**Kick-off: electric fork positioner carriage for driverless forklifts**

Our customer builds driverless forklifts for food and drink warehouses. Its trucks handle mixed pallets with nobody on board to set the forks or look under a load. It wants a carriage, delivered wired, with two powered sensor forks and a camera that can be lowered to look beneath the load. It will call off 200 a year at a fixed price, so our factory cost must stay under €12,000.

**Work**
- Carry 2,000 kg at a 500 mm load centre; fork arms bear three times that (ISO 2330).
- Enter pallets to EN 13698-1, with openings 227 mm wide and 100 mm high. Blades are at least 1,000 mm long and don't pass through a 1,200 mm pallet.
- Set fork centres anywhere from 350 to 800 mm, end to end within 10 s.
- Shift a full load 100 mm either way at 600 mm fork centres.
- Know the fork positions at switch-on, without a reference run.
- Put the camera's lens at least 100 mm below the forks, and draw it clear of their underside. Lowering the forks onto the floor with the camera out must not break it, even without power.

**Truck**
- Mast: two Standard 3 channels, 135.4 x 53 mm with 23 mm flanges, 470 mm between web faces, 22.4 kN allowed per roller.
- Two lift chains with M16 anchor bolts, 639 mm apart.
- Supply 48 V, 400 W rated; two-channel stop; CAN, and Ethernet for the camera. Forks hold their place when stopped.
- Width up to 1,250 mm, mass up to 320 kg.

**Site**
- Dust and drips: IP54 for the electrics. No hydraulic oil near the goods.
- A damaged set of tip sensors is changed on the truck within 30 minutes.

Layout, processes and suppliers are open.

The designer's answer:

**Where two tonnes go**

Each fork carries 1,000 kg, 520 mm ahead of the middle of its shank: 9.81 kN x 0.52 m = 5.1 kNm. Other cases are a load shifted aside, a tip set down on a pallet, which reverses the moment, and a camera pressed on the floor.

A bolt-on positioner would hang on a separate mast carriage. That adds a second frame to the mass and pushes the load forward. I put the rollers on the positioner's own frame instead. The chains pull 726 mm behind the load centre. With rollers 560 mm apart, each takes 19.6 x 0.726 / 0.56 / 2 = 12.7 kN, and about 13.4 with the carriage's own weight; the mast allows 22.4.

**Weight on bars, moment on rollers**

The simple layout lets two guide bars carry everything. Set 248 mm apart, each would take 9.81 x 0.59 / 0.248 = 23 kN sideways. On a 500 mm span that is about 690 MPa in a 35 mm bar, against a yield of 750. Friction of 0.1 on both bars would also cost 4.7 kN of drive force.

So the bars carry only weight. Each fork has a steel carrier with two track rollers, 356 mm apart in height, running on wear strips on the two beams. A roller takes 9.81 x 0.59 / 0.356 = 16.3 kN, or 17 with the fork's weight, against 54 static. If the two bars share the weight equally, each sees about 5.2 kN at mid-span: 0.65 kNm, or 154 MPa. When a tip is pushed up, the upper roller meets the rear wall of its pocket after 1 mm.

Profiled ball rails would slide more easily, but they cost more and need machined seats on a welded frame. Chromed bars of 42CrMo4 in wrapped composite bushes, with wipers and grease, suit the price and the dust.

**Two forks, two drives**

One screw with opposed threads would open and close the forks but could not shift a load. Each fork therefore has its own electric actuator.

A fork travels from 150 to 470 mm off centre. Fully open, its carrier stands 20 mm from its own side plate, so no actuator fits there. Each one starts at the opposite plate and reaches past the middle. The two lie one above the other, 124 mm apart, between the carriers' bosses. That leaves room for 36 mm tubes with 3 mm to the bosses, so motor, gearbox and screw stand in line.

The weight on a fork's bushes is 10.5 kN. With rolling drag, shifting takes 1.4 kN at a friction of 0.10 and 2.9 kN at 0.24. A 30 mm motor gives 0.135 N m. Through 14:1 at 0.85 and a ball screw of 4 mm lead at 0.9, that is just over 2.2 kN. At 8,400 rpm the fork moves at 40 mm/s. Peak force is 4 kN. The 0.2 N m brake holds 0.2 x 14 x 2π / 0.004 = 4.4 kN. An absolute transducer beside each drive gives the position at switch-on.

**Slim forks with a cable inside**

The mass limit decides the fork. A 100 x 40 mm shank sees 191 MPa as a straight beam and about 275 on the inside of the curved heel. Three times that is 825, so the 42CrMo4 must be tempered to a yield of 900; at this thickness the standard promises only 650. In structural steel the arm would be about 70 mm thick and over 30 kg heavier. The fork is bent from flat bar, milled, hardened, and ground on its seat. Four M12 and two dowels hold it to its carrier.

The sensor lead lies in a flank groove 16 mm from the load faces, where the heel's bending stress is near zero. Behind the tip's joint, no hole breaks the blade's top or the shank's front, which the payload stretches most. Strips bring the blade to 112 mm wide, and a 3 mm stainless deck to 43 mm high.

The sensors sit in a separate milled tip on a half lap. Four M8 from below and three deck screws release it, and its lead unplugs. In a one-piece fork the sensors would lie under the bonded deck, which would have to be cut free first.

**A camera the floor can push in**

A ram fixed to its screw would be crushed when the mast comes down. Here the ram's slider only rests on the nut, so the floor lifts it with about 12 N, powered or not. A PTFE glide under the camera keeps the drag low. A stepper motor with a Tr8 x 2 screw gives 2π x 0.25 x 0.33 / 0.002 = 260 N and locks itself, so there is no brake. The stroke is 150 mm. The lift stands beside the closed left shank and so sets that fork's inner limit; the right fork mirrors it.

**A frame for 200 a year**

A steel casting would need a pattern and still need milling. Bar and plate of S355, cut, milled and welded in a fixture, suit 200 a year and the price. Welding moves things, so the bars' seats in the side plates are oblong: a bar lies on the seat's floor and finds its depth from the carriers. The upper bar's middle lies in a screwed cap, and screws press the lower one down in its support.

Brackets and mast plates are laser cut. The boxes are folded sheet with welded ends, closed on foam gaskets. Most actuator parts are turned. Motors, screws, bearings, mast rollers, sensors and drives are bought.

**Stop circuit and moving leads**

The truck's two stop channels each hold one contactor. Opening them cuts the drives and closes the brakes, while the sensors stay live. The fork leads run in small energy chains in a trough before the top beam. The camera's lead is coiled behind its ram.

**Assembly and service**

Weld and paint the frame, then fit mast rollers, wear strips and chain anchors. Each complete fork enters where the lower beam steps down. The bars slide in from the right and are pinned. Actuators, transducers, camera lift, trough and boxes follow. With the screws at both ends out, the plugs off, and the splitter and lead clip taken off the left side plate's rear edge, actuators and transducers move back clear of the left side plate and leave past it. The carriers have grease nipples for the bars' bushes.

**Check against the brief**

- 2,000 kg at 500 mm: met by calculation, with 17 of 54 kN on a track roller and 160 of 335 MPa in the frame; proof load to be tested.
- Threefold fork load: met by calculation, 825 of 900 MPa; to be tested. As the standard doesn't promise that yield, the heat treater must certify it for each batch.
- Pallet entry: met, 112 x 43 mm in 227 x 100. Length: met, 1,150 mm.
- Fork centres: met, 300 to 940 mm. Time: met, 225 / 30 = 7.5 s plus 0.5 s of ramps for the 350 to 800 mm asked; the truck's supply sets that speed.
- Side shift: travel met, 100 mm either way at 600 mm centres; the actuators could go 150, but the mast's rollers set the limit. If each side of the mast carries its own share, a 100 mm shift puts 25.4 x (0.5 + 100 / 435) = 18.5 kN on a roller, plus own weight. Drive force is to be tested: worn, dry bushes need 2.9 kN, above the continuous 2.2 but within the peak, and a 100 mm shift at 8 mm/s holds that for 13 s.
- Position at switch-on: met.
- Camera: met, lens 115 mm below the forks; drawn in, its glide is 13 mm above their underside. Floor contact to be tested.
- Mast and chains: sizes met, 470 mm over the side rollers and 639 mm between the anchor holes. Load met by calculation at rated load, 13.4 kN a roller, and at the 100 mm shift, 19.2 kN. With the forks fully aside, 160 mm, the same sum gives 22.7 kN, over the 22.4 allowed; a full load must stay short of that until a test shows how the frame shares it. The control box must therefore hold the forks' midpoint within 100 mm of the mast's, for the jog buttons too, which gives up only travel that the brief doesn't ask for. This limit isn't in the model yet; it has to be programmed, and is to be tested before a full load is lifted.
- 48 V, 400 W: met by calculation, 8.1 of 8.3 A; to be tested before the carriage is wired to a truck. At full speed the motors' rated currents would add up to 9.7 A, or 466 W, and hard starts would exceed the rating for about two seconds. So the control box keeps the lift at rest while the forks move, ramps them over 0.5 s, and sets them at 30 mm/s; when both go the same way, as in a shift, they go at 8. At 4 A and 40 mm/s a fork motor takes up to 192 W, 119 at its shaft and 73 lost. At 30 mm/s that is 89 + 73 = 162 W; two motors and 67 W for the 24 V converter make 391 W. A full load on worn bushes, at 2.9 kN and 8 mm/s, takes 30 W at the shaft and loses 73 x (2.9 / 2.2)² = 127 W, 381 W in all. The motors keep their peak current, which worn bushes need; a fork that lags 2 mm behind its ramp is stopped, so that a jam can't hold that peak.
- Stop, CAN and Ethernet: provided; stop to be tested. Holding: 4.4 kN a fork, or 0.42 of the weight on its bushes; whether that is enough isn't shown until the customer gives the truck's sideways acceleration.
- Width: met, about 1,121 mm over a cable clip. Mass: rated 285 kg, from a sum of the pieces; under 320, to be weighed.
- IP54 and the 30-minute tip change: to be tested. No oil: met, no hydraulics.
- €12,000: not costed; parts and labour must be priced for 200 a year before we fix a price. Bushes instead of ball rails and the welded frame serve it.

Three weak spots stay open. The fork tips sink an estimated 28 mm under full load, which the mast's tilt must take out; we have yet to ask the customer whether its mast tilts back the 1.4° needed. The actuators pass the carriers with 1 to 3 mm to spare, cable ties included. The energy chain's moving bracket stands only 2 mm off the top beam. Before release, these gaps must be measured over the full travel under load, and the carrier or bracket cut back where they close.

design.py (build123d, millimetres) builds the pieces and their assembly, and ends with product, the parts list, where each made piece names the folder of its shop programs. Its other words: bodies: what moves as one, the first standing still; joins: how the copies of a body hold; joints: a tree, each at 0 in the pose drawn; stops: copies that meet at the end of a range; couples: gears, screws, belts and cables; cables: drawn only; order: each copy with the way it comes from, and how far; show: about six seconds of the product at work; stands: false if it is held, hung or bolted down; mounted: what a wall, door or bench holds; part_of: the larger machine; yearly: how many are made in a year; spec: the ratings, loads, sizes and flows of such a product; drives: what moves each axis; tools: tool points with their payload. Part 1 of 5:

FILE: design.py
"""Electric fork positioner carriage for a driverless forklift: two sensor forks and a camera lift.

Heights are measured from the forks' underside, depths from the middle of the shanks.
"""

import math

from build123d import *


# ---------------------------------------------------------------- sizes

HEIGHT = 137  # of the forks above the floor, when the lowered camera stands on it
EDGE, MOUTH = 0.5, 0.3  # chamfers on turned edges and seats, and in turned bores
PITCH = {3: 0.5, 4: 0.7, 5: 0.8, 6: 1, 8: 1.25, 10: 1.5, 12: 1.75}  # ISO 261 coarse
CORE = {3: 2.5, 4: 3.3, 5: 4.2, 6: 5, 8: 6.8, 10: 8.5, 12: 10.2}  # tap drills
CLEAR = {3: 3.4, 4: 4.5, 5: 5.5, 6: 6.6, 8: 9, 10: 11, 12: 13.5}  # ISO 273 medium
TAP_DEPTH = {3: 8, 4: 9, 5: 11, 6: 12, 8: 16, 12: 24}  # of blind threads
SUNK = 2.25  # countersink for ISO 10642, in diameters
FINE = 1  # pitch of the fine threads, except the roller studs'
PRESS, WIPER_PRESS, BUSH_PLAY = 0.07, 0.1, 0.1  # bushes and wipers are this much over their seats, and bushes over their shafts
SQUEEZE = 0.8  # a rubber boot is this much over its seat
SHEET_T, SHEET_R = 2, 2  # covers and boxes: thickness and inside bend radius

# Travel
FORK_CLOSED, FORK_STROKE = 150, 320  # a fork's centre from the middle, and how far it opens from there
LEFT_X, RIGHT_X = -150, 172
LIFT_STROKE = 150

# Forks; the depths of their pieces count from the shank's front face
FORK_W, FORK_T = 100, 40  # ISO 2330 fork arm
FACE_Y = -FORK_T / 2
SHANK_H, HEEL_R = 600, 25
SEAT_DEEP, SEAT_FOOT = 0.3, 250  # the carrier's seat, ground square to the blade after hardening
BLADE_L = 1150  # with the tip
TIP_L, TIP_W, TIP_TAPER_L = 100, 102, 70
FORK_END = TIP_L - BLADE_L
TAPER_START, TAPER_RISE = -250, 13  # the underside rises toward the tip
STRIP_T = 6  # wear strips on both flanks
BLADE_W = FORK_W + 2 * STRIP_T
DECK_T, DECK_START = 3, -80
GROOVE_W, GROOVE_DEEP, GROOVE_FLOOR_R = 6, 9, 2  # way of the tip's lead
GROOVE_IN = 16  # its line from the load faces: the heel's neutral axis
GROOVE_EXIT, GROOVE_R = 420, 18  # where it turns to the rear
FLANK_IN, FLANK_OUT = 27, 7  # lines of the flank screws from the load faces; the second only where the blade is too thin for the first
STRIP_SCREWS = [(-130 - 205 * k, FORK_T - (FLANK_IN if k < 3 else FLANK_OUT)) for k in range(5)]
HEEL_COVER_T, HEEL_COVER_W = 3, 26  # closes the groove from the strip's end upward
HEEL_COVER_IN, HEEL_COVER_TOP = 8, GROOVE_EXIT + 10
HEEL_COVER_SCREWS = [(-60, FORK_T - FLANK_IN), (FLANK_IN, 110), (FLANK_IN, 240), (FLANK_IN, 380)]
FIXTURE_D, FIXTURE_HOLES = 6.6, [(-880, FORK_T - FLANK_OUT), (FORK_T / 2, SHANK_H - 25)]  # hold the bar on the mill, in its two unloaded ends
FORK_SCREW_X, FORK_SCREW_Z = 26, (334, 520)  # four M12 from the carrier
FORK_DOWEL_D, FORK_DOWEL_L, FORK_DOWEL_DEPTH = 10, 30, 17
DOWEL_PRESS, DOWEL_SLIP, DOWEL_PLAY = 0.02, 0.03, 0.2  # a dowel is tight in one piece and slips into the other; into a hardened fork with more play

# Fork tips
TIP_Z = (FORK_T + TAPER_RISE) / 2
TIP_FLOOR, TIP_FRONT, TIP_REAR = 4, 4, 16  # walls of the sensor pocket
POCKET_W, POCKET_R = 96, 4.5
POCKET_Z = TAPER_RISE + TIP_FLOOR
RIB_Y, RIB_W, RIB_T = -1113, 50, 12  # carries the deck across the pocket
RIB_SCREWS = [(x, RIB_Y) for x in (-19, 0, 19)]
LAP_Z, LAP_L, LAP_R = 26, 72, 10  # half lap under the deck: its plane, its length and root in the fork
TIP_LAP_X, TIP_LAP_L, TIP_LAP_R = (-39, 49), 60, 2  # the tip's half, which leaves room for the plug on its left
TIP_SCREWS = [(x, FORK_END + y) for x in (-18, 28) for y in (14, 48)]  # four M8 from below
TIP_SCREW_SINK = 1  # their heads lie under the slanting underside
TIP_LEAD_X, TIP_LEAD_Z = -44.5, 33  # the tip's socket
LENS_X, LENS_D, LENS_L = 36, 18, 36  # round sensor M18 x 1, on the outer side
RANGE_WINDOW, SIDE_WINDOW, WINDOW_R = (44, 12), (7, 14), 3  # in the front: wide, high
PALLET_X, PALLET_Y, PALLET_WINDOW = 42, -1135, (11, 12)  # in the deck, on the inner side
FLANK_SCREWS_Y, FLANK_SCREWS_Z, FLANK_SINK = (-1137, -1083), (21, 35), 0.3  # four M3 in the inner flank hold the pallet sensor and the splitter
PIPE_D, PIPE_X, PIPE_Z = 4, 18, 36  # light pipe of the range sensor's lamp, on the inner side
RANGE_Y, RANGE_SCREW_X, RANGE_SEAT = TIP_FRONT + 10 - BLADE_L, 17, 16
SPLITTER, SPLITTER_SEAT = (22, 24, 18), 13  # joins three sensors to one lead
PALLET_W, UNDER_DECK = POCKET_W - 2 * PALLET_X, FORK_T - 0.2 - POCKET_Z  # the pallet sensor's width, and the height of the units in the pocket
TIP_SPLITTER_X = (POCKET_W - SPLITTER[0]) / 2  # against the inner wall

# Frame
FRAME_W, SIDE_T = 1120, 30
INNER_X = FRAME_W / 2 - SIDE_T
BEAM_FRONT, BEAM_BACK = 62, 162  # top beam
LOW_FRONT, LOW_BACK = 92, 182  # lower beam
BEAM_Y = (BEAM_FRONT + BEAM_BACK) / 2
TOP_LOW, TOP_HIGH = 586, 636
TOP_END_HIGH = 616  # the top beam steps down over the side plates
TOP_Z = (TOP_LOW + TOP_HIGH) / 2
LOW_MID, LOW_OUT = (220, 258), (204, 250)  # lower beam: underside and top, in the middle and at the ends
LOW_STEP_X, LOW_STEP_R, LOW_END_CHAMFER = (276, 356), (12, 6), 12  # where its underside and its top step, and their radii
HUMP_X, HUMP_FOOT, HUMP_TOP = 90, 222, 282  # centre block on its front: seat of the lower support and of the camera lift, and the forks' inner stop
SIDE_FRONT, SIDE_REAR, SIDE_CHAMFER = 38, 102, 8
SIDE_FOOT, SIDE_KNEE = LOW_OUT[0] + LOW_END_CHAMFER, 272
SIDE_HEEL = 142  # rear edge of the foot
BAR_D, BAR_Y, BAR_Z = 35, 70, (303, 551)
BAR_SEAT, BAR_FLOAT = 35.3, 1  # a bar lies on the floor of oblong seats and finds its depth from the carriers, so the seats are cut before welding
BAR_LEAD_IN = 1  # on the right of each seat, from where the bars come in
BAR_PIN, BAR_PIN_HOLE = (8, 60), 9  # a spring pin through the right plate and each bar holds the bar lengthwise
TOP_SUPPORT_W, TOP_SUPPORT_DEEP, TONGUE_TOP = 60, 74, 624
BAR_CAP_SEAT, BAR_CAP_WALL = 35.1, 30  # the upper bar lies in a cap under the top support; its wall from the bar's axis
BAR_CAP_Z = (BAR_Z[1] - BAR_CAP_WALL, BAR_Z[1] - BAR_D / 2 + BAR_CAP_SEAT)  # its underside, and the face that is drawn against the support
BAR_CAP_SCREWS_Y = (BAR_Y - 27, BAR_Y + 27)  # two M10
BAR_CAP_HOLE, BAR_CAP_TAP = 10 + 2 * BAR_FLOAT, 15  # the cap follows the bar until it is tightened
LOW_SUPPORT_W, LOW_TONGUE_FOOT = 50, 264
SUPPORT_REAR, SUPPORT_WALL = 102, 28  # the wall is measured from the bar's axis
LOW_SUPPORT_FRONT = BAR_Y - SUPPORT_WALL
LOCK_X, LOCK_L = 13, 16  # locking screws, which press the lower bar on its seat's floor once the track rollers bear
TROUGH_FRONT, TROUGH_L = 35, 1056  # channel of the forks' energy chains, in front of the top beam
TROUGH_FLOOR, TROUGH_FLOOR_X = 16, (35, 512)  # its floor: width, and from where to where on each side
TROUGH_SCREWS = [(-520, TOP_Z), (520, TOP_Z)]
TONGUE_SCREWS = [(-16, 614), (16, 614)]
TROUGH_EXITS_X, TROUGH_NOTCH = (-126, -108), (50, 16)  # where the forks' leads rise, and their notch: wide, deep
LOOP_X, LOOP_Y, LOOP_HOLE, LOOP_MOUTH = 524, 94, 8, 10  # the leads of transducers and end switches rise through the top beam
LOOP_W, LOOP_TOP = 46, 686
ANCHOR_X, ANCHOR_PITCH, ANCHOR_Z = 341, 43, 222
ANCHOR_BORE = (20, 13)  # counterbore: diameter, depth
ANCHOR, ANCHOR_TAP = (116, 42, 30), 27
ANCHOR_HOLE, ANCHOR_HOLE_Y = 17, 24  # for an M16 chain anchor bolt

# Tracks and track rollers, which take the load's moment into the beams; of a pair, the first is the lower one
FOLLOWER, FOLLOWER_RING, FOLLOWER_FACE = (25, 62, 25), 24, 31  # yoke type track roller NUTR 2562: bore, outside, width; its outer ring's width, and its clamped faces
CARRIER_FOOT, CARRIER_TOP = 253, TOP_LOW - 2  # one roller stands on each of these faces, so it has no load to share
TRACK_L, TRACK_H, TRACK_T = 376, 16, 8
TRACK_X, TRACK_SCREW = FORK_CLOSED + FORK_STROKE / 2, 178  # a track's middle, and its screws from there
TRACK_Y, TRACK_Z = (LOW_FRONT - TRACK_T, 89), (CARRIER_FOOT - FOLLOWER[2] / 2, CARRIER_TOP + FOLLOWER[2] / 2)  # running faces
RACE, RACE_R = (404, 71, 30), 12  # pocket for an upper track and its roller in the top beam's underside; its rear wall stops the roller when a fork's tip is pushed up
RACE_Y, ROOF_TAP = TRACK_Y[1] - TRACK_T + RACE[1] / 2, 14  # and the depth of the M8 threads over it
FOLLOWER_Y = (TRACK_Y[0] - FOLLOWER[1] / 2, TRACK_Y[1] + FOLLOWER[1] / 2)
STUD_THREAD, STUD_PITCH, STUD_THREAD_L, STUD_RELIEF = 16, 1.5, 13, 3  # the roller's stud, tightened to 200 N m
STUD_PILOT, STUD_PLAY, STUD_HEAD = 9, 0.03, (32, 5)  # its journal goes so far into the carrier; its hexagon: across flats, height
STUD_IN = STUD_PILOT + STUD_RELIEF + STUD_THREAD_L
STUD_SEAT, STUD_TAP = STUD_PILOT + 1, STUD_IN + 2.5  # depths of the carrier's bore 25 H7 and of its thread

# Mast plates and combined rollers, for mast profile Standard 3 (135.4 x 53, flanges 23), which bears 22.4 kN a roller
MAST_X, MAST_T = 167, 25
MAST_TOE, MAST_NOSE = 140, 8  # gussets reach round the lower beam and over the top beam: where they end, and their height there
MAST_WAIST, MAST_EYE = (226, 320, 470), 36  # rear edge between the beams: depth, from, to; the plate round a hub
ROLLER, ROLLER_Z = (88.4, 30), (210, 770)  # diameter, width
ROLLER_Y = LOW_BACK + 70  # leaves 25 for the profile's flange
HUB, HUB_SHOULDER = (45, 13), (59, 10.5)  # weld-on hub: diameter and length of its stub, and of its shoulder
ROLLER_COVER_T, ROLLER_SCREW_X = 6, 16.5  # the cover keeps the tyre on the hub and carries the side roller
SIDE_ROLLER, SIDE_ROLLER_OUT = (26, 18), 2.5  # diameter, width; it is set so far out of the cover and runs on the profile's web

# Carriers
CARRIER_W, CARRIER_R = 80, 5
CARRIER_FRONT, WEB_BACK, TAIL_BACK, CARRIER_BACK = FACE_Y + FORK_T - SEAT_DEEP, 50, TRACK_Y[0] - 2, 100
BOSS_Z = ((280, 344), (510, CARRIER_TOP))  # lower and upper boss: from, to; the actuators pass between their milled faces
HORN_BACK, HORN_FOOT = 145, 535  # the upper boss reaches back under its roller
NIPPLES = [(0, CARRIER_BACK, BAR_Z[0]), (0, HORN_BACK, 543)]
NIPPLE_TAP = 8
WEB_THREAD = 15  # length of the threads at the web's rear
BUSH, WIPER = (35, 39, 30), (35, 43, 5)  # bore, outside, length
STOP_AT, STOP_GAP = (72, 268), 1  # stop screws: y, z; they are set to meet the frame this far past the travel
STOP_L, STOP_PAD = 20, (12, 4)  # their shank, and the polyurethane pad on their head
STOP_REACH = FORK_CLOSED - HUMP_X - STOP_GAP
EYE_X, LEFT_POST_X = 22, -8  # rod eyes and the upper transducer's post, from the fork's centre

# Cable ways
LEAD_D, MAIN_D, MOTOR_LEAD_D = 5, 6, 9  # leads of the forks and the lift; of the transducers and the supply; of the fork motors
CLIP_BAND, CLIP_T = 1.2, 2.6  # P-clips: band, both legs
CLIP_ARM, CLIP_LIE = ({d: d / 2 + more for d in (LEAD_D, MAIN_D, MOTOR_LEAD_D)} for more in (8, CLIP_BAND))  # a cable's axis from the screw and from the face
PLUG, PLUG_NOSE = (10, 30), (8, 7)  # connectors M8 to IEC 61076-2-104: a plug, and the thread that it grips
COUPLING_L, COUPLING_CLIP = 28, (27.5, 494)  # a fork's lead is plugged in on the carrier's left flank; y and z of the clip's screw
CHAIN_W, CHAIN_H, CHAIN_R, CHAIN_END = 12, 10, 18, 20  # energy chain: outside, radius, length of an end bracket
FLAT_T, FLAT_SLOT = 2, (7, 2.2)  # the flat lead in it, and its way through the moving bracket
CHAIN_Y, CHAIN_FLOOR = 44.5, TOP_LOW + SHEET_T
CHAIN_FIXED_X = FORK_CLOSED + FORK_STROKE / 2
TOW_Y, TOW_L = 56, CHAIN_FLOOR + 2 * CHAIN_R - CARRIER_TOP  # a post on the carrier tows the chain through the slot behind the trough's floor
TROUGH_LEAD_Z = 629  # the right fork's lead passes over the top support
TROUGH_CLIPS = [(x, TROUGH_LEAD_Z - CLIP_ARM[LEAD_D]) for x in (-60, 45)]
BEAM_LANES, MOTOR_LANE = (66, 94, 109), 135  # on the top beam: the right transducer's lead, 24 V and 48 V; the upper motor's lead
BEAM_CLIPS = [(x, BEAM_LANES[lane] + side * CLIP_ARM[MAIN_D], side) for x, lane, side in ((452, 0, 1), (100, 0, 1), (140, 1, -1), (120, 2, 1))]
MOTOR_CLIPS_X, MOTOR_RISE_X = (445, 255, 105), 555  # clips on the top beam; the leads rise behind the side plates
MOTOR_HOP = 656  # the upper motor's lead passes over the welded toe of the mast plate's gusset
MOTOR_CLIP = (INNER_X - MOTOR_RISE_X + CLIP_ARM[MOTOR_LEAD_D], 455)  # holds the left one on its plate's rear edge: from the inner face, and height
PLATE_SPLITTER = (8, 497)  # on a side plate's rear edge: from its inner face, and height
RISERS_Y, RISER_CLIPS_Z = (172, 196), (345, 540)  # on the left mast plate: the lift's lead and the camera's
MAST_CLIPS = [(y + CLIP_ARM[LEAD_D], z) for y in RISERS_Y for z in RISER_CLIPS_Z]
TIES_S, REED_LEAD_R, REED_TURNS = (110, 190, 420), 19.7, (-8, -20)  # the end switches' leads along the back of their tube
REED_L, REED_PLUG_R = 24, 24  # an end switch's length, and its plug from the tube's axis

# Fork actuators; stations (_S) run from the side plate along the rod
ACT_Z, ACT_L = (365, 489), 612
TUBE_D, TUBE_BORE = 36, 32
TUBE_THREAD, THREAD_L, RELIEF = 33, 10, 2
TAPPED_L = THREAD_L + 2
SPOT_T, ACT_SPOT, GAUGE_SPOT = 1, 38, 30  # milled seats on the side plates, by which the welding fixture holds them
SEAT_X = INNER_X + SPOT_T
SPIGOT, SPIGOT_SEAT = (20, 8), SPOT_T + 8.5  # diameter, length; depth of its seat
BASE_BORE = (18, 11)  # counterbore of the base screw
CAP_L, CAP_ROOM = 25, 22  # rear cap with its cable room
CAP_SOCKET, CAP_SOCKET_S, CAP_TURN = 14, 15, 45  # the motor's socket: thread, station, and angle from the rear toward the gap between a carrier's bosses
CAP_SPOT = (17, 2)  # its seat: diameter, depth
MOTOR_NOSE, MOTOR_PLUG_H, MOTOR_PLUG_OUT = (15, 4, 12), 48, 12  # the socket's nose: thread, from, to; the angled plug's outlet: height and length
ENCODER_S, BRAKE_S, MOTOR_S, GEARBOX_S, BLOCK_S = 36, 48, 68, 142, 176
MOTOR_D, GEAR_RATIO = 30, 14
GEARBOX_PILOT, GEARBOX_CIRCLE = 11, 18
BLOCK_L, BLOCK_FLOOR = 57, 5
BEARING, BEARING_S = (10, 26, 8), 199  # a pair of 7000
RING_S = BEARING_S + 2 * BEARING[2]
RING_THREAD, RING_L = 28, 6
RING_HOLES = (2.5, 23)  # for a pin spanner: diameter, distance
DRIVE_NUT_D, DRIVE_NUT_L = 17, 14
LOCK_PIN, LOCK_PIN_Z = (2.5, 16), 10.5  # across the drive nut and the ball screw's end
LOCK_PIN_S = BEARING_S - DRIVE_NUT_L + LOCK_PIN_Z
DRIVE_SLOT, DRIVE_PIN_S = (3.04, 4.5), 187.5  # takes the gearbox's cross pin: wide, deep
SCREW_D, SCREW_LEAD = 12, 4
SCREW_START_S, SCREW_END_S, SCREW_TIP = 191, 578, (8, 10)
E_CLIP = (5, 11, 0.7)  # DIN 6799: groove, outside, thickness; it keeps the guide on the screw's tip
BALL_NUT_S, BALL_NUT, NOSE_THREAD = 224, (25.5, 24), 20
PISTON_S = BALL_NUT_S + BALL_NUT[1]
MAGNET, MAGNET_Z = (6, 3), 15  # works the end switches
MAGNET_POCKET = (6.1, 3.6)
ROD_D, ROD_BORE = 18, 13
ROD_GROUND = 17.95  # before the hard chrome, which brings the rod to 18 f7 for its bush
ROD_S, ROD_END_S = PISTON_S + THREAD_L - RELIEF, 624  # the rod is tightened against the ball nut's nose
PLUG_THREAD, PLUG_HEAD, PLUG_FLATS = 14, 4, 16
FRONT_CAP_L = 11
ROD_BUSH, ROD_WIPER = (ROD_D, 20, 15), (ROD_D, 24, 4)  # bore, outside, length
EYE_S, BALL_W = SEAT_X + FORK_CLOSED - EYE_X, 14
CUP_FLOOR, CUP_RIM = 4.5, 1  # the cup's rim meets the rod's eye at 3.5 degrees and takes the ball nut's torque
MOTOR_TUBE_L = BLOCK_S + THREAD_L - CAP_L
ROD_TUBE_S = BLOCK_S + BLOCK_L - THREAD_L
ROD_TUBE_L = ACT_L - FRONT_CAP_L - ROD_TUBE_S
ROD_L = ROD_END_S - ROD_S
SPACER_L = BAR_Y - BALL_W / 2 - WEB_BACK

# Position transducers
GAUGE_D, GAUGE_L, GAUGE_PLUG_S = 25, 600, 45
GAUGE_ROD, GAUGE_EYE_W = 6, 6
GAUGE_AT = ((68, 421), (113, 485))  # y, z; the second lies behind the upper actuator
GAUGE_BORE, GAUGE_LUG = (11, 7), 20  # counterbore, and the right plate's lug
REAR_EDGES = (SIDE_REAR, GAUGE_AT[1][0] + 14)  # of the left plate, and of that lug

# Camera lift
LIFT_X, LIFT_Z = -51, (130, 393)
LIFT_W, LIFT_WALL, LIFT_R = 50, 3, 5  # square tube
LIFT_Y, LIFT_IN = LIFT_W / 2, LIFT_W - 2 * LIFT_WALL
RAM_D, RAM_Z = 35, (-22, 178)  # ground from tube of 36
RAM_BORE, RAM_THREAD = 31, 32
RAM_L = RAM_Z[1] - RAM_Z[0]
RAM_LOCK, RAM_LOCK_HOLE = 6, 3.1  # set screws in slider and neck stand in these holes, so far from the ram's ends
RAM_BUSH, GUIDE_LIP = (RAM_D, 39, 50), 3  # this bush alone guides the ram: bore, outside, length
GUIDE_L = RAM_BUSH[2] - GUIDE_LIP
GUIDE_SCREW, MOTOR_PLATE_SCREW = (16.5, 20), 8  # from the middle, and above the tube's end; from the middle
TUBE_ROOM, INSERT_R = 1, 3  # guide and motor plate are drawn onto the left wall; all else stands this far off the raw tube and its seam
SLIDER_W, SLIDER_T, SLIDER_BORE = LIFT_IN - 2 * TUBE_ROOM, 6, 11
SLIDER_MAGNET, SLIDER_POCKET = (4, 3), (4.1, 3.6)  # works the lift switches
LIFT_ROD, LIFT_ROD_IN, LIFT_ROD_AT = (5, 175), 10, (17, 17)  # a ground rod keeps the camera's heading; its length in the guide, and its place
ROD_SLOT, ROD_SLOT_FREE = 5.06, 1  # it runs in a radial slot of the slider, which leaves the ram free to centre itself: width, and room at its end
NUT_CIRCLE, NUT_FLANGE, LIFT_LEAD, LIFT_SCREW_L = 16, 3.5, 2, 184  # lead screw Tr8 x 2
NUT_PIN, NUT_PIN_IN = (3, 165), 10  # the slider only lies on the nut, and two pins keep the nut from turning; their length in the slider
LIFT_CLIP_IN = 1.3  # a clip so far from the screw's end stops the nut
STOP_RING, STOP_RING_SEAT = (22, 27, 4), (27.2, 3)  # in the slider's top: bore, outside, length; its recess
MOTOR_PLATE_Z, MOTOR_PLATE_T = 336, 8
NEMA_PITCH, NEMA_PILOT, NEMA_BORE = 31, 22.1, (6, 3.5)  # NEMA 17
STEPPER_W = 42.3
LIFT_LEAD_Z, LIFT_LEAD_HOLE, LIFT_SPLITTER_Z = 376, 10, 250  # the motor's plug and cable
LIFT_SWITCH_Z = (RAM_Z[1] + SLIDER_T / 2, RAM_Z[1] + LIFT_STROKE)  # the upper one trips a little before the end
LIFT_SWITCH_T, LIFT_SWITCH_SCREW = 5, 9
NECK_D, NECK_L, NECK_COLLAR = 30, 33, 3
YOKE_W, YOKE_D, YOKE_PIVOT = 56, 32, 32
YOKE_BRIDGE, YOKE_CHEEK, YOKE_R = 8, 7.9, 4
YOKE_Z = RAM_Z[0] - NECK_L
YOKE_PIN, YOKE_PIN_Y, YOKE_PIN_IN = (4, 12), -10, 7  # clocks the yoke; its length in the neck
YOKE_CLIP_X = -8  # holds the camera's lead behind the neck, out of the guard strip's way
CAMERA, CAMERA_TOP = (YOKE_W - 2 * YOKE_CHEEK, 42, 60), 18  # its top lies this far under the neck
GLIDE, GLIDE_STUD = (28, 4), (4, 6)  # under the camera, so that the floor pushes the ram in and hardly drags it
CAMERA_THREAD_L = 12
CAMERA_PLUG, CAMERA_PLUG_Z = (15, 18), -52  # angled plug M12 on its right side: diameter, length; from its top
CAMERA_BOW = 15  # its lead bows so far out from the yoke's cheek, round the pivot screw
COIL_R, COIL_TURNS, COIL_Y, COIL_Z = 15, 7, 70, (-25, 160)  # the lead is coiled behind the ram
BRACKET_T, BRACKET_R = BEAM_FRONT - LIFT_W, 5
BRACKET_X, BRACKET_Z = (LIFT_X - LIFT_W / 2 + 8, 30), (174, 260)
BRACKET_SCREWS = [(-8, 246), (16, 246)]
BRACKET_DOWEL, BRACKET_DOWELS = (6, 16), [(-58, 240), (4, 233)]
BRACKET_CLIP = (-58, 196)
GUARD_X, GUARD_Z = 4, (40, 220)
GUARD_W, GUARD_T, GUARD_LIP, GUARD_R = 46, 6, 28, 10
GUARD_SCREWS = [(-8, 207), (16, 207)]

# Grey control box on its stand
BOX_X, BOX_Z = -288, 834.5
BOX, LID = (340, 245, 73), (350, 255, 14)  # wide, high, deep
LID_SCREW_IN = 15
POSTS = [(x * (LID[0] / 2 - LID_SCREW_IN), z * (LID[1] / 2 - LID_SCREW_IN)) for x in (-1, 1) for z in (-1, 1)]
POST_L, SEAL_WASHER = 70, (5.3, 10, 1)  # and the washers that seal the lid's screws
GASKET, GASKET_T = (341, 246, 5), 3  # wide, high, rim
STAND_T, STAND_R, STAND_W = 5, 5, 340
STAND_FRONT, STAND_TOP, STAND_TOE = 116, 957, 78
STAND_WINDOW = (270, 170)
STAND_SCREWS = [(BOX_X + x, 90) for x in (-150, 0, 150)]
STAND_LEADS, GROMMET_HOLE = [(-158, 664), (-140, 664)], 10
GLANDS_X, GLAND_Y, GLAND_HOLE = [-396 + 36 * k for k in range(8)], 68, 12.3  # glands M12 x 1.5
MOTOR_GLANDS_X, MOTOR_GLAND_Y, MOTOR_GLAND_HOLE = (-342, -414), 99, 16.3  # glands M16 x 1.5 behind them
SOCKETS_Z, SOCKET_Y, SOCKET_HOLE = [755 + 29 * k for k in range(4)], 78, 16.2  # M12 sockets to IEC 61076-2-101
SOCKET_L, SOCKET_CAP_L = 16, 15
VENT_Z, VENT_L = 936, 22
LAMP_X, LAMP_Y, LAMP_HOLE = -404, 74, 22.5
PANEL, PANEL_T = (331, 236), 3
PANEL_FRONT = STAND_FRONT - SHEET_T - PANEL_T
DRIVE, DRIVE_SCREW, FLANGE_T = (56, 84, 30), 48, 3.6
DRIVES_X, DRIVE_Z = [-414 + 63 * k for k in range(3)], 884
STRIP, STRIP_AT, STRIP_SCREW = (256, 36, 48), (-288, 792), 134  # terminal strip
BOARD, BOARD_AT = (96, 104, 1.6), (-200, 882)
PANEL_STUD, BOARD_STANDOFF, BOARD_HOLE = (4, 12), (4.2, 12), 3.2  # clinched into the panel from its back: shank, length
BOARD_HOLES = [(x * (BOARD[0] / 2 - 5), y * (BOARD[1] / 2 - 5)) for x in (-1, 1) for y in (-1, 1)]
BOARD_PLUGS = {"supply": (-30, -45), "inputs": (8, -45), "bus": (41, -14), "outputs": (-41, 18)}

# Black supply box
CASE_X, CASE_Z, CASE_BACK = 305, 737, 122
CASE = (270, 156, 70)  # wide, high, deep
CASE_BEVEL_X, CASE_BEVEL = 402, 30  # from here the front slopes back at this angle
CASE_FRONT = CASE_BACK - SHEET_T - POST_L  # the cover's inner face; the posts let the gasket be squeezed by a third
COVER_OVER, COVER_GASKET = 3, (2, 5)  # the cover past the case; its gasket past the case and into it
CASE_POSTS = [(x, z) for x in (202, 388) for z in (670, 804)]
CASE_STAND_X, CASE_STAND_TOP, CASE_STAND_TOE = (194, 440), 812, 84
CASE_STAND_SCREWS = [(250, 98), (410, 98)]
BUTTONS, BUTTON_HOLE = [(251, 705), (282, 705)], 19.2
INLETS_X, INLET_Y, INLET_HOLE = (268, 353), 86, 25.5
CASE_LEADS = [(184, y) for y in BEAM_LANES[1:]]
RAIL_X, RAIL_Z, RAIL_L = 304, 740, 250  # EN 60715, 35 x 7.5
RAIL_SCREWS_X = (215, 395)
MODULES = {"converter": (208, 53, 90, 58), "terminals": (264, 52, 48, 44), "fuses": (314, 36, 82, 58),  # middle, wide, high, deep, to DIN 43880
           "first": (351, 36, 82, 58), "second": (388, 36, 82, 58), "limiter": (416, 18, 82, 50)}

# Turned pieces as (diameter, length) steps along the axis: the outside
TUBE_NECK = [(TUBE_THREAD - 1.4, RELIEF), (TUBE_THREAD, THREAD_L - RELIEF)]
RAM_NECK = [(RAM_THREAD - 1.4, RELIEF), (RAM_THREAD, THREAD_L - RELIEF)]
REAR_CAP = ([(SPIGOT[0] - 0.05, SPIGOT[1]), (TUBE_D, CAP_L), *TUBE_NECK],
            [(10, 16), (CAP_ROOM, SPIGOT[1] + CAP_L + THREAD_L - 16)])
MOTOR_TUBE = ([(TUBE_D, MOTOR_TUBE_L)],
              [(TUBE_THREAD, TAPPED_L), (TUBE_BORE, MOTOR_TUBE_L - 2 * TAPPED_L), (TUBE_THREAD, TAPPED_L)])
ROD_TUBE = ([(TUBE_D, ROD_TUBE_L)],
            [(TUBE_THREAD, TAPPED_L), (TUBE_BORE, ROD_TUBE_L - 2 * TAPPED_L), (TUBE_THREAD, TAPPED_L)])
BEARING_BLOCK = ([*TUBE_NECK[::-1], (TUBE_D, BLOCK_L - 2 * THREAD_L), *TUBE_NECK],
                 [(GEARBOX_PILOT + 0.05, BLOCK_FLOOR), (24, BEARING_S - BLOCK_S - BLOCK_FLOOR), (BEARING[1], 2 * BEARING[2] - RELIEF),
                  (RING_THREAD + 0.3, RELIEF), (RING_THREAD, RING_L), (RING_THREAD + 0.3, TAPPED_L)])
RING_NUT = ([(RING_THREAD, RING_L)],
            [(19, RING_L)])
DRIVE_NUT = ([(DRIVE_NUT_D, DRIVE_NUT_L)],
             [(6.5, 3), (BEARING[0] - FINE, 1.5), (BEARING[0], DRIVE_NUT_L - 4.5)])
PISTON = ([(TUBE_BORE - 0.4, 2 * THREAD_L)],
          [(NOSE_THREAD, THREAD_L - RELIEF), (NOSE_THREAD + 0.3, RELIEF), (ROD_D, THREAD_L)])
ROD = ([(ROD_GROUND, ROD_L)],
       [(ROD_BORE, ROD_L - TAPPED_L), (PLUG_THREAD, TAPPED_L)])
ROD_PLUG = ([(PLUG_THREAD, THREAD_L - RELIEF), (PLUG_THREAD - 1.4, RELIEF), (ROD_D, PLUG_HEAD)],
            [(10, THREAD_L + PLUG_HEAD)])
SCREW_GUIDE = ([(ROD_BORE - 0.4, SCREW_TIP[1])],
               [(SCREW_TIP[0] - 0.05, SCREW_TIP[1])])
FRONT_CAP = ([*TUBE_NECK[::-1], (TUBE_D, FRONT_CAP_L)],
             [(ROD_BUSH[1], THREAD_L + FRONT_CAP_L - ROD_WIPER[2]), (ROD_WIPER[1], ROD_WIPER[2])])
EYE_SPACER = ([(24, SPACER_L)],
              [(10.1, SPACER_L)])
EYE_CUP = ([(26, CUP_RIM + CUP_FLOOR)],
           [(16, CUP_RIM), (10.1, CUP_FLOOR)])
RAM = ([(RAM_D, RAM_L)],
       [(RAM_THREAD, TAPPED_L), (RAM_BORE, RAM_L - 2 * TAPPED_L), (RAM_THREAD, TAPPED_L)])
NECK = ([(NECK_D, NECK_L - NECK_COLLAR), (RAM_D - 1, NECK_COLLAR), *RAM_NECK],
        [(8, 18), (14, NECK_L + THREAD_L - 18)])
SLIDER = ([*RAM_NECK[::-1], (60, SLIDER_T)],
          [(SLIDER_BORE, THREAD_L + SLIDER_T - STOP_RING_SEAT[1]), STOP_RING_SEAT])
ROLLER_STUD = ([(STUD_THREAD, STUD_THREAD_L), (STUD_THREAD - 2.2, STUD_RELIEF), (FOLLOWER[0] - STUD_PLAY, STUD_PILOT + FOLLOWER[2]), (36, STUD_HEAD[1])],
               None)

# Patterns
CROSS = ((1, 0), (0, 1), (-1, 0), (0, -1))
ANCHOR_SCREWS_X = [side * (ANCHOR_X + k * ANCHOR_PITCH) for side in (-1, 1) for k in (-1, 0, 1)]
EYES = [(-EYE_X, ACT_Z[0]), (EYE_X, ACT_Z[1])]  # the lower rod takes the right fork, the upper rod the left
GAUGE_POSTS = [(-EYE_X, GAUGE_AT[0][1]), (LEFT_POST_X, GAUGE_AT[1][1])]
RANGE_SCREWS = [(side * RANGE_SCREW_X, RANGE_Y + 4) for side in (-1, 1)]
TRACK_HOLES = [(side * TRACK_SCREW, 0, 0) for side in (-1, 1)]  # beyond the rollers' travel
TRACK_SCREWS_X = [side * TRACK_X + k * TRACK_SCREW for side in (-1, 1) for k in (-1, 1)]
FOLLOWER_SEATS = [(0, y, z) for y, z in zip(FOLLOWER_Y, (CARRIER_FOOT, CARRIER_TOP))]
CHAIN_STUDS = [(side * CHAIN_FIXED_X, CHAIN_Y) for side in (-1, 1)]
TOP_CLIPS = [(x, y) for x, y, _ in BEAM_CLIPS] + [(x, MOTOR_LANE + CLIP_ARM[MOTOR_LEAD_D]) for x in MOTOR_CLIPS_X]
GEARBOX_SCREWS = [(x * GEARBOX_CIRCLE / 2, y * GEARBOX_CIRCLE / 2) for x, y in CROSS]
NUT_PINS = [(side * NUT_CIRCLE / 2, 0) for side in (-1, 1)]
NEMA_HOLES = [(x * NEMA_PITCH / 2, y * NEMA_PITCH / 2) for x in (-1, 1) for y in (-1, 1)]
NEMA_SCREWS = NEMA_HOLES[1:3]  # the rod stands in another corner
PANEL_STUDS = [(x, DRIVE_Z + k * DRIVE_SCREW) for x in DRIVES_X for k in (-1, 1)] + [(STRIP_AT[0] + k * STRIP_SCREW, STRIP_AT[1]) for k in (-1, 1)]
BOARD_POSTS = [(BOARD_AT[0] + x, BOARD_AT[1] + y) for x, y in BOARD_HOLES]

RIGHT, LEFT, REAR, FRONT, UP, DOWN = (1, 0, 0), (-1, 0, 0), (0, 1, 0), (0, -1, 0), (0, 0, 1), (0, 0, -1)
BASE = (Align.CENTER, Align.CENTER, Align.MIN)
HANG = (Align.CENTER, Align.CENTER, Align.MAX)


# ---------------------------------------------------------------- features

def facing(point, way):
    """A place whose z axis points along way."""
    return Plane(point, x_dir=REAR if abs(way[0]) == 1 else RIGHT, z_dir=way).location


def drilled(points, way, d, depth):
    with Locations(*[facing(p, way) for p in points]):
        Cylinder(d / 2, depth, align=HANG, mode=Mode.SUBTRACT)


def tapped(points, way, d, depth=None):
    """Blind threads, with two pitches of the tap drill's hole below them."""
    depth = depth or TAP_DEPTH[d]
    drilled(points, way, d, depth)
    drilled(points, way, CORE[d], depth + 2 * PITCH[d])


def sunk(points, way, d, mouth, depth):
    """Holes with a 90 degree countersink or lead-in."""
    drilled(points, way, d, depth)
    with Locations(*[facing(p, way) for p in points]):
        Cone(d / 2, mouth / 2, (mouth - d) / 2, align=HANG, mode=Mode.SUBTRACT)


def block(x, y, z, mode=Mode.ADD):
    with Locations((min(x), min(y), min(z))):
        Box(abs(x[1] - x[0]), abs(y[1] - y[0]), abs(z[1] - z[0]), align=Align.MIN, mode=mode)


def outline(plane, corners):
    """A polygon on a plane; a corner's third number is its radius."""
    with BuildSketch(plane) as sketch:
        with BuildLine():
            Polyline([c[:2] for c in corners], close=True)
        make_face()
        for u, v, radius in [c for c in corners if len(c) == 3]:
            fillet(sketch.vertices().sort_by_distance((u, v, 0))[0], radius)
    return sketch.sketch


def mirrored(half):
    return [*half, *[(-c[0], *c[1:]) for c in half[::-1]]]


def contour(steps, inside=False):
    """(diameter, z) corners of turned steps; corners that stand out are chamfered, except beside a relief."""
    way, edge, points, z = -1 if inside else 1, MOUTH if inside else EDGE, [], 0
    sizes = [None, *[d for d, _ in steps], None]
    relief = [0 < k < len(steps) - 1 and way * (sizes[k] - d) > 0 < way * (sizes[k + 2] - d) for k, (d, _) in enumerate(steps)]
    for k, (d, length) in enumerate(steps):
        for near, end, inward in ((k - 1, z, 1), (k + 1, z + length, -1)):
            other = sizes[near + 1]
            cut = other is None or way * (d - other) > 3 * EDGE and not (relief[near] and abs(d - other) < 2)
            points += [(d - 2 * way * edge, end), (d, end + inward * edge)][::inward] if cut else [(d, end)]
        z += length
    return points


def half_section(outside, bore=None):
    length = sum(step[1] for step in outside)
    inner = contour(bore, inside=True) if bore else [(0, 0), (0, length)]
    return outline(Plane.XZ, [(d / 2, z) for d, z in contour(outside) + inner[::-1]])


def rounded_square(side, radius, z=0):
    with BuildSketch(Plane.XY.offset(z)) as sketch:
        RectangleRounded(side, side, radius)
    return sketch.sketch


def angle_section(plane, corner, leg_u, leg_v, t, r):
    """Bent sheet: legs of signed length from the outer corner."""
    (u, v), su, sv = corner, math.copysign(t, leg_u), math.copysign(t, leg_v)
    return outline(plane, [(u, v, r + t), (u + leg_u, v), (u + leg_u, v + sv), (u + su, v + sv, r), (u + su, v + leg_v), (u, v + leg_v)])


def bar_seat(x, z):
    with BuildSketch(Plane.YZ.offset(x)) as seat:
        with Locations((BAR_Y, z + (BAR_SEAT - BAR_D) / 2)):
            SlotCenterToCenter(2 * BAR_FLOAT, BAR_SEAT)
    return seat.sketch


def bar_hole(piece, right, z, width):
    """A seat through a piece whose right face lies at x = right."""
    extrude(bar_seat(right, z), width, dir=LEFT, mode=Mode.SUBTRACT)
    chamfer(piece.edges(Select.LAST).group_by(Axis.X)[-1], BAR_LEAD_IN)


def channel(width, height, depth):
    """Back, top and bottom of a box that lies on z = 0."""
    t = SHEET_T
    extrude(outline(Plane.YZ, mirrored([(height / 2, 0, t + SHEET_R), (height / 2, depth), (height / 2 - t, depth), (height / 2 - t, t, SHEET_R)])), width / 2, both=True)


def end_wall(height, depth):
    """Closes the end of a channel, from x = 0 to the right."""
    extrude(outline(Plane.YZ, mirrored([(height / 2 - SHEET_T, SHEET_T, SHEET_R), (height / 2 - SHEET_T, depth)])), SHEET_T, dir=RIGHT)


def tray(width, height, depth):
    """A folded tray that lies on z = 0, with a relief in each corner."""
    t, bend = SHEET_T, SHEET_T + SHEET_R
    for plane, across, along in ((Plane.XZ, width, height), (Plane.YZ, height, width)):
        half = [(across / 2, 0, bend), (across / 2, depth), (across / 2 - t, depth), (across / 2 - t, t, SHEET_R)]
        extrude(outline(plane, mirrored(half)), along / 2 - bend, both=True)
        for side in (-1, 1):
            wall = [(side * u, v) for u, v in ((across / 2, bend), (across / 2, depth), (across / 2 - t, depth), (across / 2 - t, bend))]
            extrude(outline(plane, wall), along / 2 - t - 0.2, both=True)


# ---------------------------------------------------------------- frame

def races():
    with BuildSketch(Plane.XY.offset(TOP_LOW)) as pockets:
        with Locations((-TRACK_X, RACE_Y), (TRACK_X, RACE_Y)):
            RectangleRounded(*RACE[:2], RACE_R)
    return pockets.sketch


def make_top_beam():
    half = [(FRAME_W / 2, TOP_LOW), (FRAME_W / 2, TOP_END_HIGH), (INNER_X, TOP_END_HIGH), (INNER_X, TOP_HIGH)]
    with BuildPart() as beam:
        extrude(outline(Plane.XZ.offset(-BEAM_Y), mirrored(half)), (BEAM_BACK - BEAM_FRONT) / 2, both=True)
        extrude(races(), RACE[2], dir=UP, mode=Mode.SUBTRACT)
        sunk([(x, BEAM_FRONT, TRACK_Z[1]) for x in TRACK_SCREWS_X], FRONT, CLEAR[5], 5 * SUNK, TRACK_Y[1] - BEAM_FRONT)
        for z, way in ((TOP_HIGH, UP), (TOP_LOW, DOWN)):
            sunk([(x, LOOP_Y, z) for x in (-LOOP_X, LOOP_X)], way, LOOP_HOLE, LOOP_MOUTH, (TOP_HIGH - TOP_LOW) / 2)
        tapped([(x, y, TOP_HIGH) for x, y in TOP_CLIPS], UP, 4)
        tapped([(x, y, TOP_HIGH) for x, y in STAND_SCREWS + CASE_STAND_SCREWS], UP, 8, ROOF_TAP)
        tapped([(x, BEAM_FRONT, z) for x, z in TROUGH_SCREWS], FRONT, 5)
        tapped([(x, BEAM_FRONT, z) for x, z in TROUGH_CLIPS], FRONT, 4)
    return beam.part


def lower_beam_outline():
    (mid_low, mid_high), (out_low, out_high), (step_low, step_high) = LOW_MID, LOW_OUT, LOW_STEP_X
    half = [(step_low, mid_low, LOW_STEP_R[0]), (step_low, out_low), (INNER_X - LOW_END_CHAMFER, out_low), (INNER_X, out_low + LOW_END_CHAMFER), (INNER_X, out_high),
            (step_high, out_high, LOW_STEP_R[1]), (step_high, mid_high)]
    return outline(Plane.XZ.offset(-LOW_BACK), mirrored(half))


def make_lower_beam():
    with BuildPart() as beam:
        extrude(lower_beam_outline(), LOW_BACK - LOW_FRONT, dir=FRONT)
        seats = [(x, LOW_FRONT, ANCHOR_Z) for x in ANCHOR_SCREWS_X]
        drilled(seats, FRONT, CLEAR[12], LOW_BACK - LOW_FRONT)
        drilled(seats, FRONT, *ANCHOR_BORE)
        tapped([(x, LOW_FRONT, TRACK_Z[0]) for x in TRACK_SCREWS_X], FRONT, 5)
    return beam.part


def make_centre_block():
    with BuildPart() as hump:
        block((-HUMP_X, HUMP_X), (BEAM_FRONT, LOW_FRONT), (HUMP_FOOT, HUMP_TOP))
        tapped([(x, BEAM_FRONT, z) for x, z in BRACKET_SCREWS], FRONT, 8)
        drilled([(x, BEAM_FRONT, z) for x, z in BRACKET_DOWELS], FRONT, BRACKET_DOWEL[0] - DOWEL_PRESS, BRACKET_DOWEL[1] / 2 + 1)
    return hump.part


def make_lower_track():
    with BuildPart() as strip:
        Box(TRACK_L, TRACK_H, TRACK_T, align=HANG)
        sunk(TRACK_HOLES, UP, CLEAR[5], 5 * SUNK, TRACK_T)
    return strip.part


def make_upper_track():
    with BuildPart() as strip:
        Box(TRACK_L, TRACK_H, TRACK_T, align=HANG)
        drilled(TRACK_HOLES, UP, 5, TRACK_T)
    return strip.part


def side_plate_outline(level):
    z = GAUGE_AT[level][1]
    lug = [(SIDE_REAR, z - 2 * GAUGE_LUG, 10), (REAR_EDGES[1], z - GAUGE_LUG, 10), (REAR_EDGES[1], z + GAUGE_LUG, 10), (SIDE_REAR, z + 2 * GAUGE_LUG, 10)]
    return outline(Plane.YZ, [(LOW_FRONT, SIDE_FOOT), (SIDE_HEEL, SIDE_FOOT), (SIDE_HEEL, LOW_OUT[1] + 3, 5), (SIDE_REAR, SIDE_KNEE + 5, 10), *lug * level, (SIDE_REAR, TOP_LOW),
                              (SIDE_FRONT + SIDE_CHAMFER, TOP_LOW), (SIDE_FRONT, TOP_LOW - SIDE_CHAMFER), (SIDE_FRONT, SIDE_KNEE), (LOW_FRONT, LOW_OUT[1] - 5, 10)])


def side_plate(level):
    """Level 0 is the left plate with the lower actuator; the inner face lies on x = 0."""
    out, inward = (RIGHT, LEFT) if level else (LEFT, RIGHT)
    outer = out[0] * SIDE_T
    with BuildPart() as plate:
        extrude(side_plate_outline(level), SIDE_T, dir=out)
        for z in BAR_Z:
            bar_hole(plate, max(outer, 0), z, SIDE_T)
        drilled([(outer, BAR_Y, ACT_Z[level])], out, CLEAR[10], SIDE_T)
        drilled([(outer, BAR_Y, ACT_Z[level])], out, *BASE_BORE)
        drilled([(0, BAR_Y, ACT_Z[level])], inward, ACT_SPOT, SPOT_T)
        sunk([(out[0] * SPOT_T, BAR_Y, ACT_Z[level])], inward, SPIGOT[0], SPIGOT[0] + 2 * EDGE, SPIGOT_SEAT - SPOT_T)
        drilled([(0, *GAUGE_AT[level])], inward, GAUGE_SPOT, SPOT_T)
        drilled([(outer, *GAUGE_AT[level])], out, CLEAR[6], SIDE_T)
        drilled([(outer, *GAUGE_AT[level])], out, *GAUGE_BORE)
        tapped([(out[0] * PLATE_SPLITTER[0], REAR_EDGES[level], PLATE_SPLITTER[1])], REAR, 3)
        if level:
            drilled([(outer / 2, SIDE_REAR, z) for z in BAR_Z], REAR, BAR_PIN[0], SIDE_REAR - SIDE_FRONT)
        else:
            tapped([(MOTOR_CLIP[0], SIDE_REAR, MOTOR_CLIP[1])], REAR, 4)
    return plate.part


def make_left_plate():
    return side_plate(0)


def make_right_plate():
    return side_plate(1)


def make_top_support():
    foot, half, deep = BAR_CAP_Z[1], TOP_SUPPORT_W / 2, TOP_SUPPORT_DEEP / 2
    with BuildPart() as support:
        block((-half, half), (BAR_Y - deep, BAR_Y + deep), (foot, TOP_LOW))
        chamfer(support.edges().filter_by(Axis.Y).group_by(Axis.Z)[0], BAR_LEAD_IN)
        block((-half, half), (TROUGH_FRONT + SHEET_T, BEAM_FRONT), (TOP_LOW, TONGUE_TOP))
        tapped([(0, BAR_CAP_SCREWS_Y[0], foot)], DOWN, 10, BAR_CAP_TAP)
        drilled([(0, BAR_CAP_SCREWS_Y[1], foot)], DOWN, 10, TOP_LOW - foot)
        tapped([(x, TROUGH_FRONT + SHEET_T, z) for x, z in TONGUE_SCREWS], FRONT, 5)
    return support.part


def make_bar_cap():
    """The load keeps the bar on the cap's floor, level with the side plates' seats; the screws only draw the cap's legs against the support."""
    (low, high), half, deep = BAR_CAP_Z, TOP_SUPPORT_W / 2, TOP_SUPPORT_DEEP / 2
    axis = high - BAR_CAP_SEAT / 2
    with BuildPart() as cap:
        block((-half, half), (BAR_Y - deep, BAR_Y + deep), (low, high))
        with BuildSketch(Plane.YZ):
            with Locations((BAR_Y, axis + BAR_CAP_SEAT / 2)):
                SlotCenterToCenter(BAR_CAP_SEAT, BAR_CAP_SEAT, rotation=90)
        extrude(amount=half, both=True, mode=Mode.SUBTRACT)
        drilled([(0, y, low) for y in BAR_CAP_SCREWS_Y], DOWN, BAR_CAP_HOLE, high - low)
    return cap.part


def make_lower_support():
    top, half = BAR_Z[0] + SUPPORT_WALL, LOW_SUPPORT_W / 2
    with BuildPart() as support:
        block((-half, half), (LOW_SUPPORT_FRONT, SUPPORT_REAR), (HUMP_TOP, top))
        block((-half, half), (LOW_SUPPORT_FRONT, BEAM_FRONT), (LOW_TONGUE_FOOT, HUMP_TOP))
        bar_hole(support, half, BAR_Z[0], LOW_SUPPORT_W)
        drilled([(x, BAR_Y, top) for x in (-LOCK_X, LOCK_X)], UP, 8, SUPPORT_WALL)
        drilled([(0, LOW_SUPPORT_FRONT, BAR_Z[0])], FRONT, 8, SUPPORT_WALL)
    return support.part

def make_mast_plate():
    (low, high), (waist, knee, hip), (under, over) = ROLLER_Z, MAST_WAIST, LOW_MID
    front, back, r = ROLLER_Y - MAST_EYE, ROLLER_Y + MAST_EYE, MAST_EYE - 2
    foot = [(MAST_TOE, over + MAST_NOSE), (MAST_TOE, over), (LOW_BACK, over), (LOW_BACK, under), (MAST_TOE, under), (MAST_TOE, under - MAST_NOSE), (front, low - MAST_EYE, r), (back, low - MAST_EYE, r), (back, low + MAST_EYE / 2, r)]
    head = [(back, high - MAST_EYE, 100), (back, high + MAST_EYE, r), (front + MAST_EYE / 4, high + MAST_EYE, r), (MAST_TOE, TOP_HIGH + MAST_NOSE), (MAST_TOE, TOP_HIGH), (BEAM_BACK, TOP_HIGH)]
    with BuildPart() as plate:
        extrude(outline(Plane.YZ, [*foot, (waist, knee, 60), (waist, hip, 100), *head, (BEAM_BACK, knee, 60)]), MAST_T, dir=RIGHT)
        drilled([(MAST_T, ROLLER_Y, z) for z in ROLLER_Z], RIGHT, HUB[0], MAST_T)
        tapped([(MAST_T, y, z) for y, z in MAST_CLIPS], RIGHT, 4)
    return plate.part


def make_chain_anchor():
    with BuildPart() as anchor:
        Box(*ANCHOR, align=(Align.CENTER, Align.MIN, Align.CENTER))
        tapped([(k * ANCHOR_PITCH, 0, 0) for k in (-1, 0, 1)], FRONT, 12, ANCHOR_TAP)
        drilled([(-ANCHOR_PITCH / 2, ANCHOR_HOLE_Y, ANCHOR[2] / 2)], UP, ANCHOR_HOLE, ANCHOR[2])
    return anchor.part


def make_guide_bar():
    with BuildPart() as bar:
        revolve(half_section([(BAR_D, FRAME_W)]), Axis.Z)
        drilled([(BAR_D / 2, 0, FRAME_W - SIDE_T / 2)], RIGHT, BAR_PIN_HOLE, BAR_D)
    return bar.part


def make_trough_cover():
    t, top, rear, middle = SHEET_T, TOP_HIGH + SHEET_T, BEAM_FRONT - 0.5, sum(TROUGH_EXITS_X) / 2
    inner, edge = TROUGH_FRONT + t, TROUGH_FRONT + TROUGH_FLOOR
    section = [(rear, top), (TROUGH_FRONT, top, SHEET_R + t), (TROUGH_FRONT, TOP_LOW, SHEET_R + t), (edge, TOP_LOW), (edge, CHAIN_FLOOR), (inner, CHAIN_FLOOR, SHEET_R), (inner, TOP_HIGH, SHEET_R), (rear, TOP_HIGH)]
    with BuildPart() as cover:
        extrude(outline(Plane.YZ, section), TROUGH_L / 2, both=True)
        for x in ((-TROUGH_L / 2, -TROUGH_FLOOR_X[1]), (-TROUGH_FLOOR_X[0], TROUGH_FLOOR_X[0]), (TROUGH_FLOOR_X[1], TROUGH_L / 2)):
            block(x, (TROUGH_FRONT, edge), (TOP_LOW, CHAIN_FLOOR + SHEET_R + 1), Mode.SUBTRACT)
        block((middle - TROUGH_NOTCH[0] / 2, middle + TROUGH_NOTCH[0] / 2), (rear - TROUGH_NOTCH[1], rear), (TOP_HIGH, top), Mode.SUBTRACT)
        drilled([(x, TROUGH_FRONT, z) for x, z in TROUGH_SCREWS + TONGUE_SCREWS], FRONT, CLEAR[5], t)
        drilled([(x, y, TOP_LOW) for x, y in CHAIN_STUDS], DOWN, PANEL_STUD[0], t)
    return cover.part


# ---------------------------------------------------------------- forks

def heel_band(x, inner, wide, start, top, exit_radius=None):
    """A band on the fork's flank, inner from the load faces, round the heel and up the shank; with a radius it turns to the rear at the top."""
    outer = inner + wide
    head = [(outer, top), (inner, top)]
    if exit_radius:
        head = [(outer, top - wide / 2, exit_radius - wide / 2), (FORK_T, top - wide / 2), (FORK_T, top + wide / 2), (inner, top + wide / 2, exit_radius + wide / 2)]
    return outline(Plane.YZ.offset(x), [(start, FORK_T - outer), (outer, FORK_T - outer, HEEL_R + outer), *head, (inner, FORK_T - inner, HEEL_R + inner), (start, FORK_T - inner)])


def lead_groove():
    with BuildPart() as groove:
        extrude(heel_band(-FORK_W / 2, GROOVE_IN - GROOVE_W / 2, GROOVE_W, FORK_END, GROOVE_EXIT, GROOVE_R), GROOVE_DEEP, dir=RIGHT)
        fillet(groove.edges().group_by(Axis.X)[-1].filter_by(lambda edge: abs(edge.length - GROOVE_W) > 0.01), GROOVE_FLOOR_R)
    return groove.part


def make_fork():
    """No hole breaks the faces that the load stretches."""
    half, seat, root = FORK_W / 2, FORK_T - SEAT_DEEP, FORK_END + LAP_L
    with BuildPart() as fork:
        side = [(FORK_END, TAPER_RISE), (TAPER_START, 0), (FORK_T, 0, HEEL_R + FORK_T), (FORK_T, SEAT_FOOT), (seat, SEAT_FOOT), (seat, SHANK_H), (0, SHANK_H), (0, FORK_T, HEEL_R),
                (root, FORK_T), (root, LAP_Z, LAP_R), (FORK_END + TIP_LAP_R, LAP_Z), (FORK_END, LAP_Z - TIP_LAP_R)]
        extrude(outline(Plane.YZ, side), half, both=True)
        add(lead_groove(), mode=Mode.SUBTRACT)
        for way in (LEFT, RIGHT):
            tapped([(way[0] * half, y, z) for y, z in STRIP_SCREWS], way, 4)
        tapped([(-half, y, z) for y, z in HEEL_COVER_SCREWS], LEFT, 3)
        drilled([(half, y, z) for y, z in FIXTURE_HOLES], RIGHT, FIXTURE_D, FORK_W)
        tapped([(x, seat, z) for x in (-FORK_SCREW_X, FORK_SCREW_X) for z in FORK_SCREW_Z], REAR, 12)
        drilled([(0, seat, z) for z in FORK_SCREW_Z], REAR, FORK_DOWEL_D + DOWEL_PLAY, FORK_DOWEL_DEPTH)
        sunk([(x, y, TAPER_RISE - TIP_SCREW_SINK) for x, y in TIP_SCREWS], DOWN, CLEAR[8], 8 * SUNK + 2 * TIP_SCREW_SINK, LAP_Z)
    return fork.part


def side_strip(way):
    with BuildPart() as strip:
        extrude(outline(Plane.YZ, [(FORK_END, TAPER_RISE), (TAPER_START, 0), (DECK_START, 0), (DECK_START, FORK_T), (FORK_END, FORK_T)]), STRIP_T, dir=way)
        sunk([(way[0] * STRIP_T, y, z) for y, z in STRIP_SCREWS], way, CLEAR[4], 4 * SUNK, STRIP_T)
    return strip.part


def make_left_strip():
    return side_strip(LEFT)


def make_right_strip():
    return side_strip(RIGHT)


def make_heel_cover():
    with BuildPart() as cover:
        extrude(heel_band(0, HEEL_COVER_IN, HEEL_COVER_W, DECK_START + 0.5, HEEL_COVER_TOP), HEEL_COVER_T, dir=LEFT)
        sunk([(-HEEL_COVER_T, y, z) for y, z in HEEL_COVER_SCREWS], LEFT, CLEAR[3], 3 * SUNK, HEEL_COVER_T)
    return cover.part


def blade_plan(z, start):
    return outline(Plane.XY.offset(z), mirrored([(TIP_W / 2, -BLADE_L), (BLADE_W / 2, TIP_TAPER_L - BLADE_L), (BLADE_W / 2, start)]))


def deck(hand):
    """Hand 1 is for the right fork: its window lies toward the other fork."""
    with BuildPart() as plate:
        extrude(blade_plan(0, DECK_START), DECK_T, dir=UP)
        with Locations((-hand * PALLET_X, PALLET_Y)):
            Box(*PALLET_WINDOW, DECK_T, align=BASE, mode=Mode.SUBTRACT)
        sunk([(x, y, DECK_T) for x, y in RIB_SCREWS], UP, CLEAR[4], 4 * SUNK, DECK_T)
    return plate.part


def make_left_deck():
    return deck(-1)


def make_right_deck():
    return deck(1)


def tip_pocket():
    with BuildSketch(Plane.XY.offset(POCKET_Z)) as pocket:
        with Locations((0, TIP_FRONT - BLADE_L)):
            RectangleRounded(POCKET_W, TIP_L - TIP_FRONT - TIP_REAR, POCKET_R, align=(Align.CENTER, Align.MIN))
        with Locations((0, RIB_Y)):
            RectangleRounded(RIB_W, RIB_T, 2, mode=Mode.SUBTRACT)
    return pocket.sketch


def tip_windows(hand):
    with BuildSketch(Plane.XZ.offset(BLADE_L)) as windows:
        with Locations((0, TIP_Z)):
            RectangleRounded(*RANGE_WINDOW, WINDOW_R)
        with Locations((-hand * (PALLET_X - 2), TIP_Z)):
            RectangleRounded(*SIDE_WINDOW, WINDOW_R)
    return windows.sketch


def tip_flank_screws(hand):
    """Their heads lie just under the inner flank, which narrows toward the nose."""
    half = lambda y: TIP_W / 2 + (BLADE_W - TIP_W) / 2 * (y + BLADE_L) / TIP_TAPER_L
    return [(-hand * round(half(y) - FLANK_SINK, 1), y, z) for y in FLANK_SCREWS_Y for z in FLANK_SCREWS_Z]
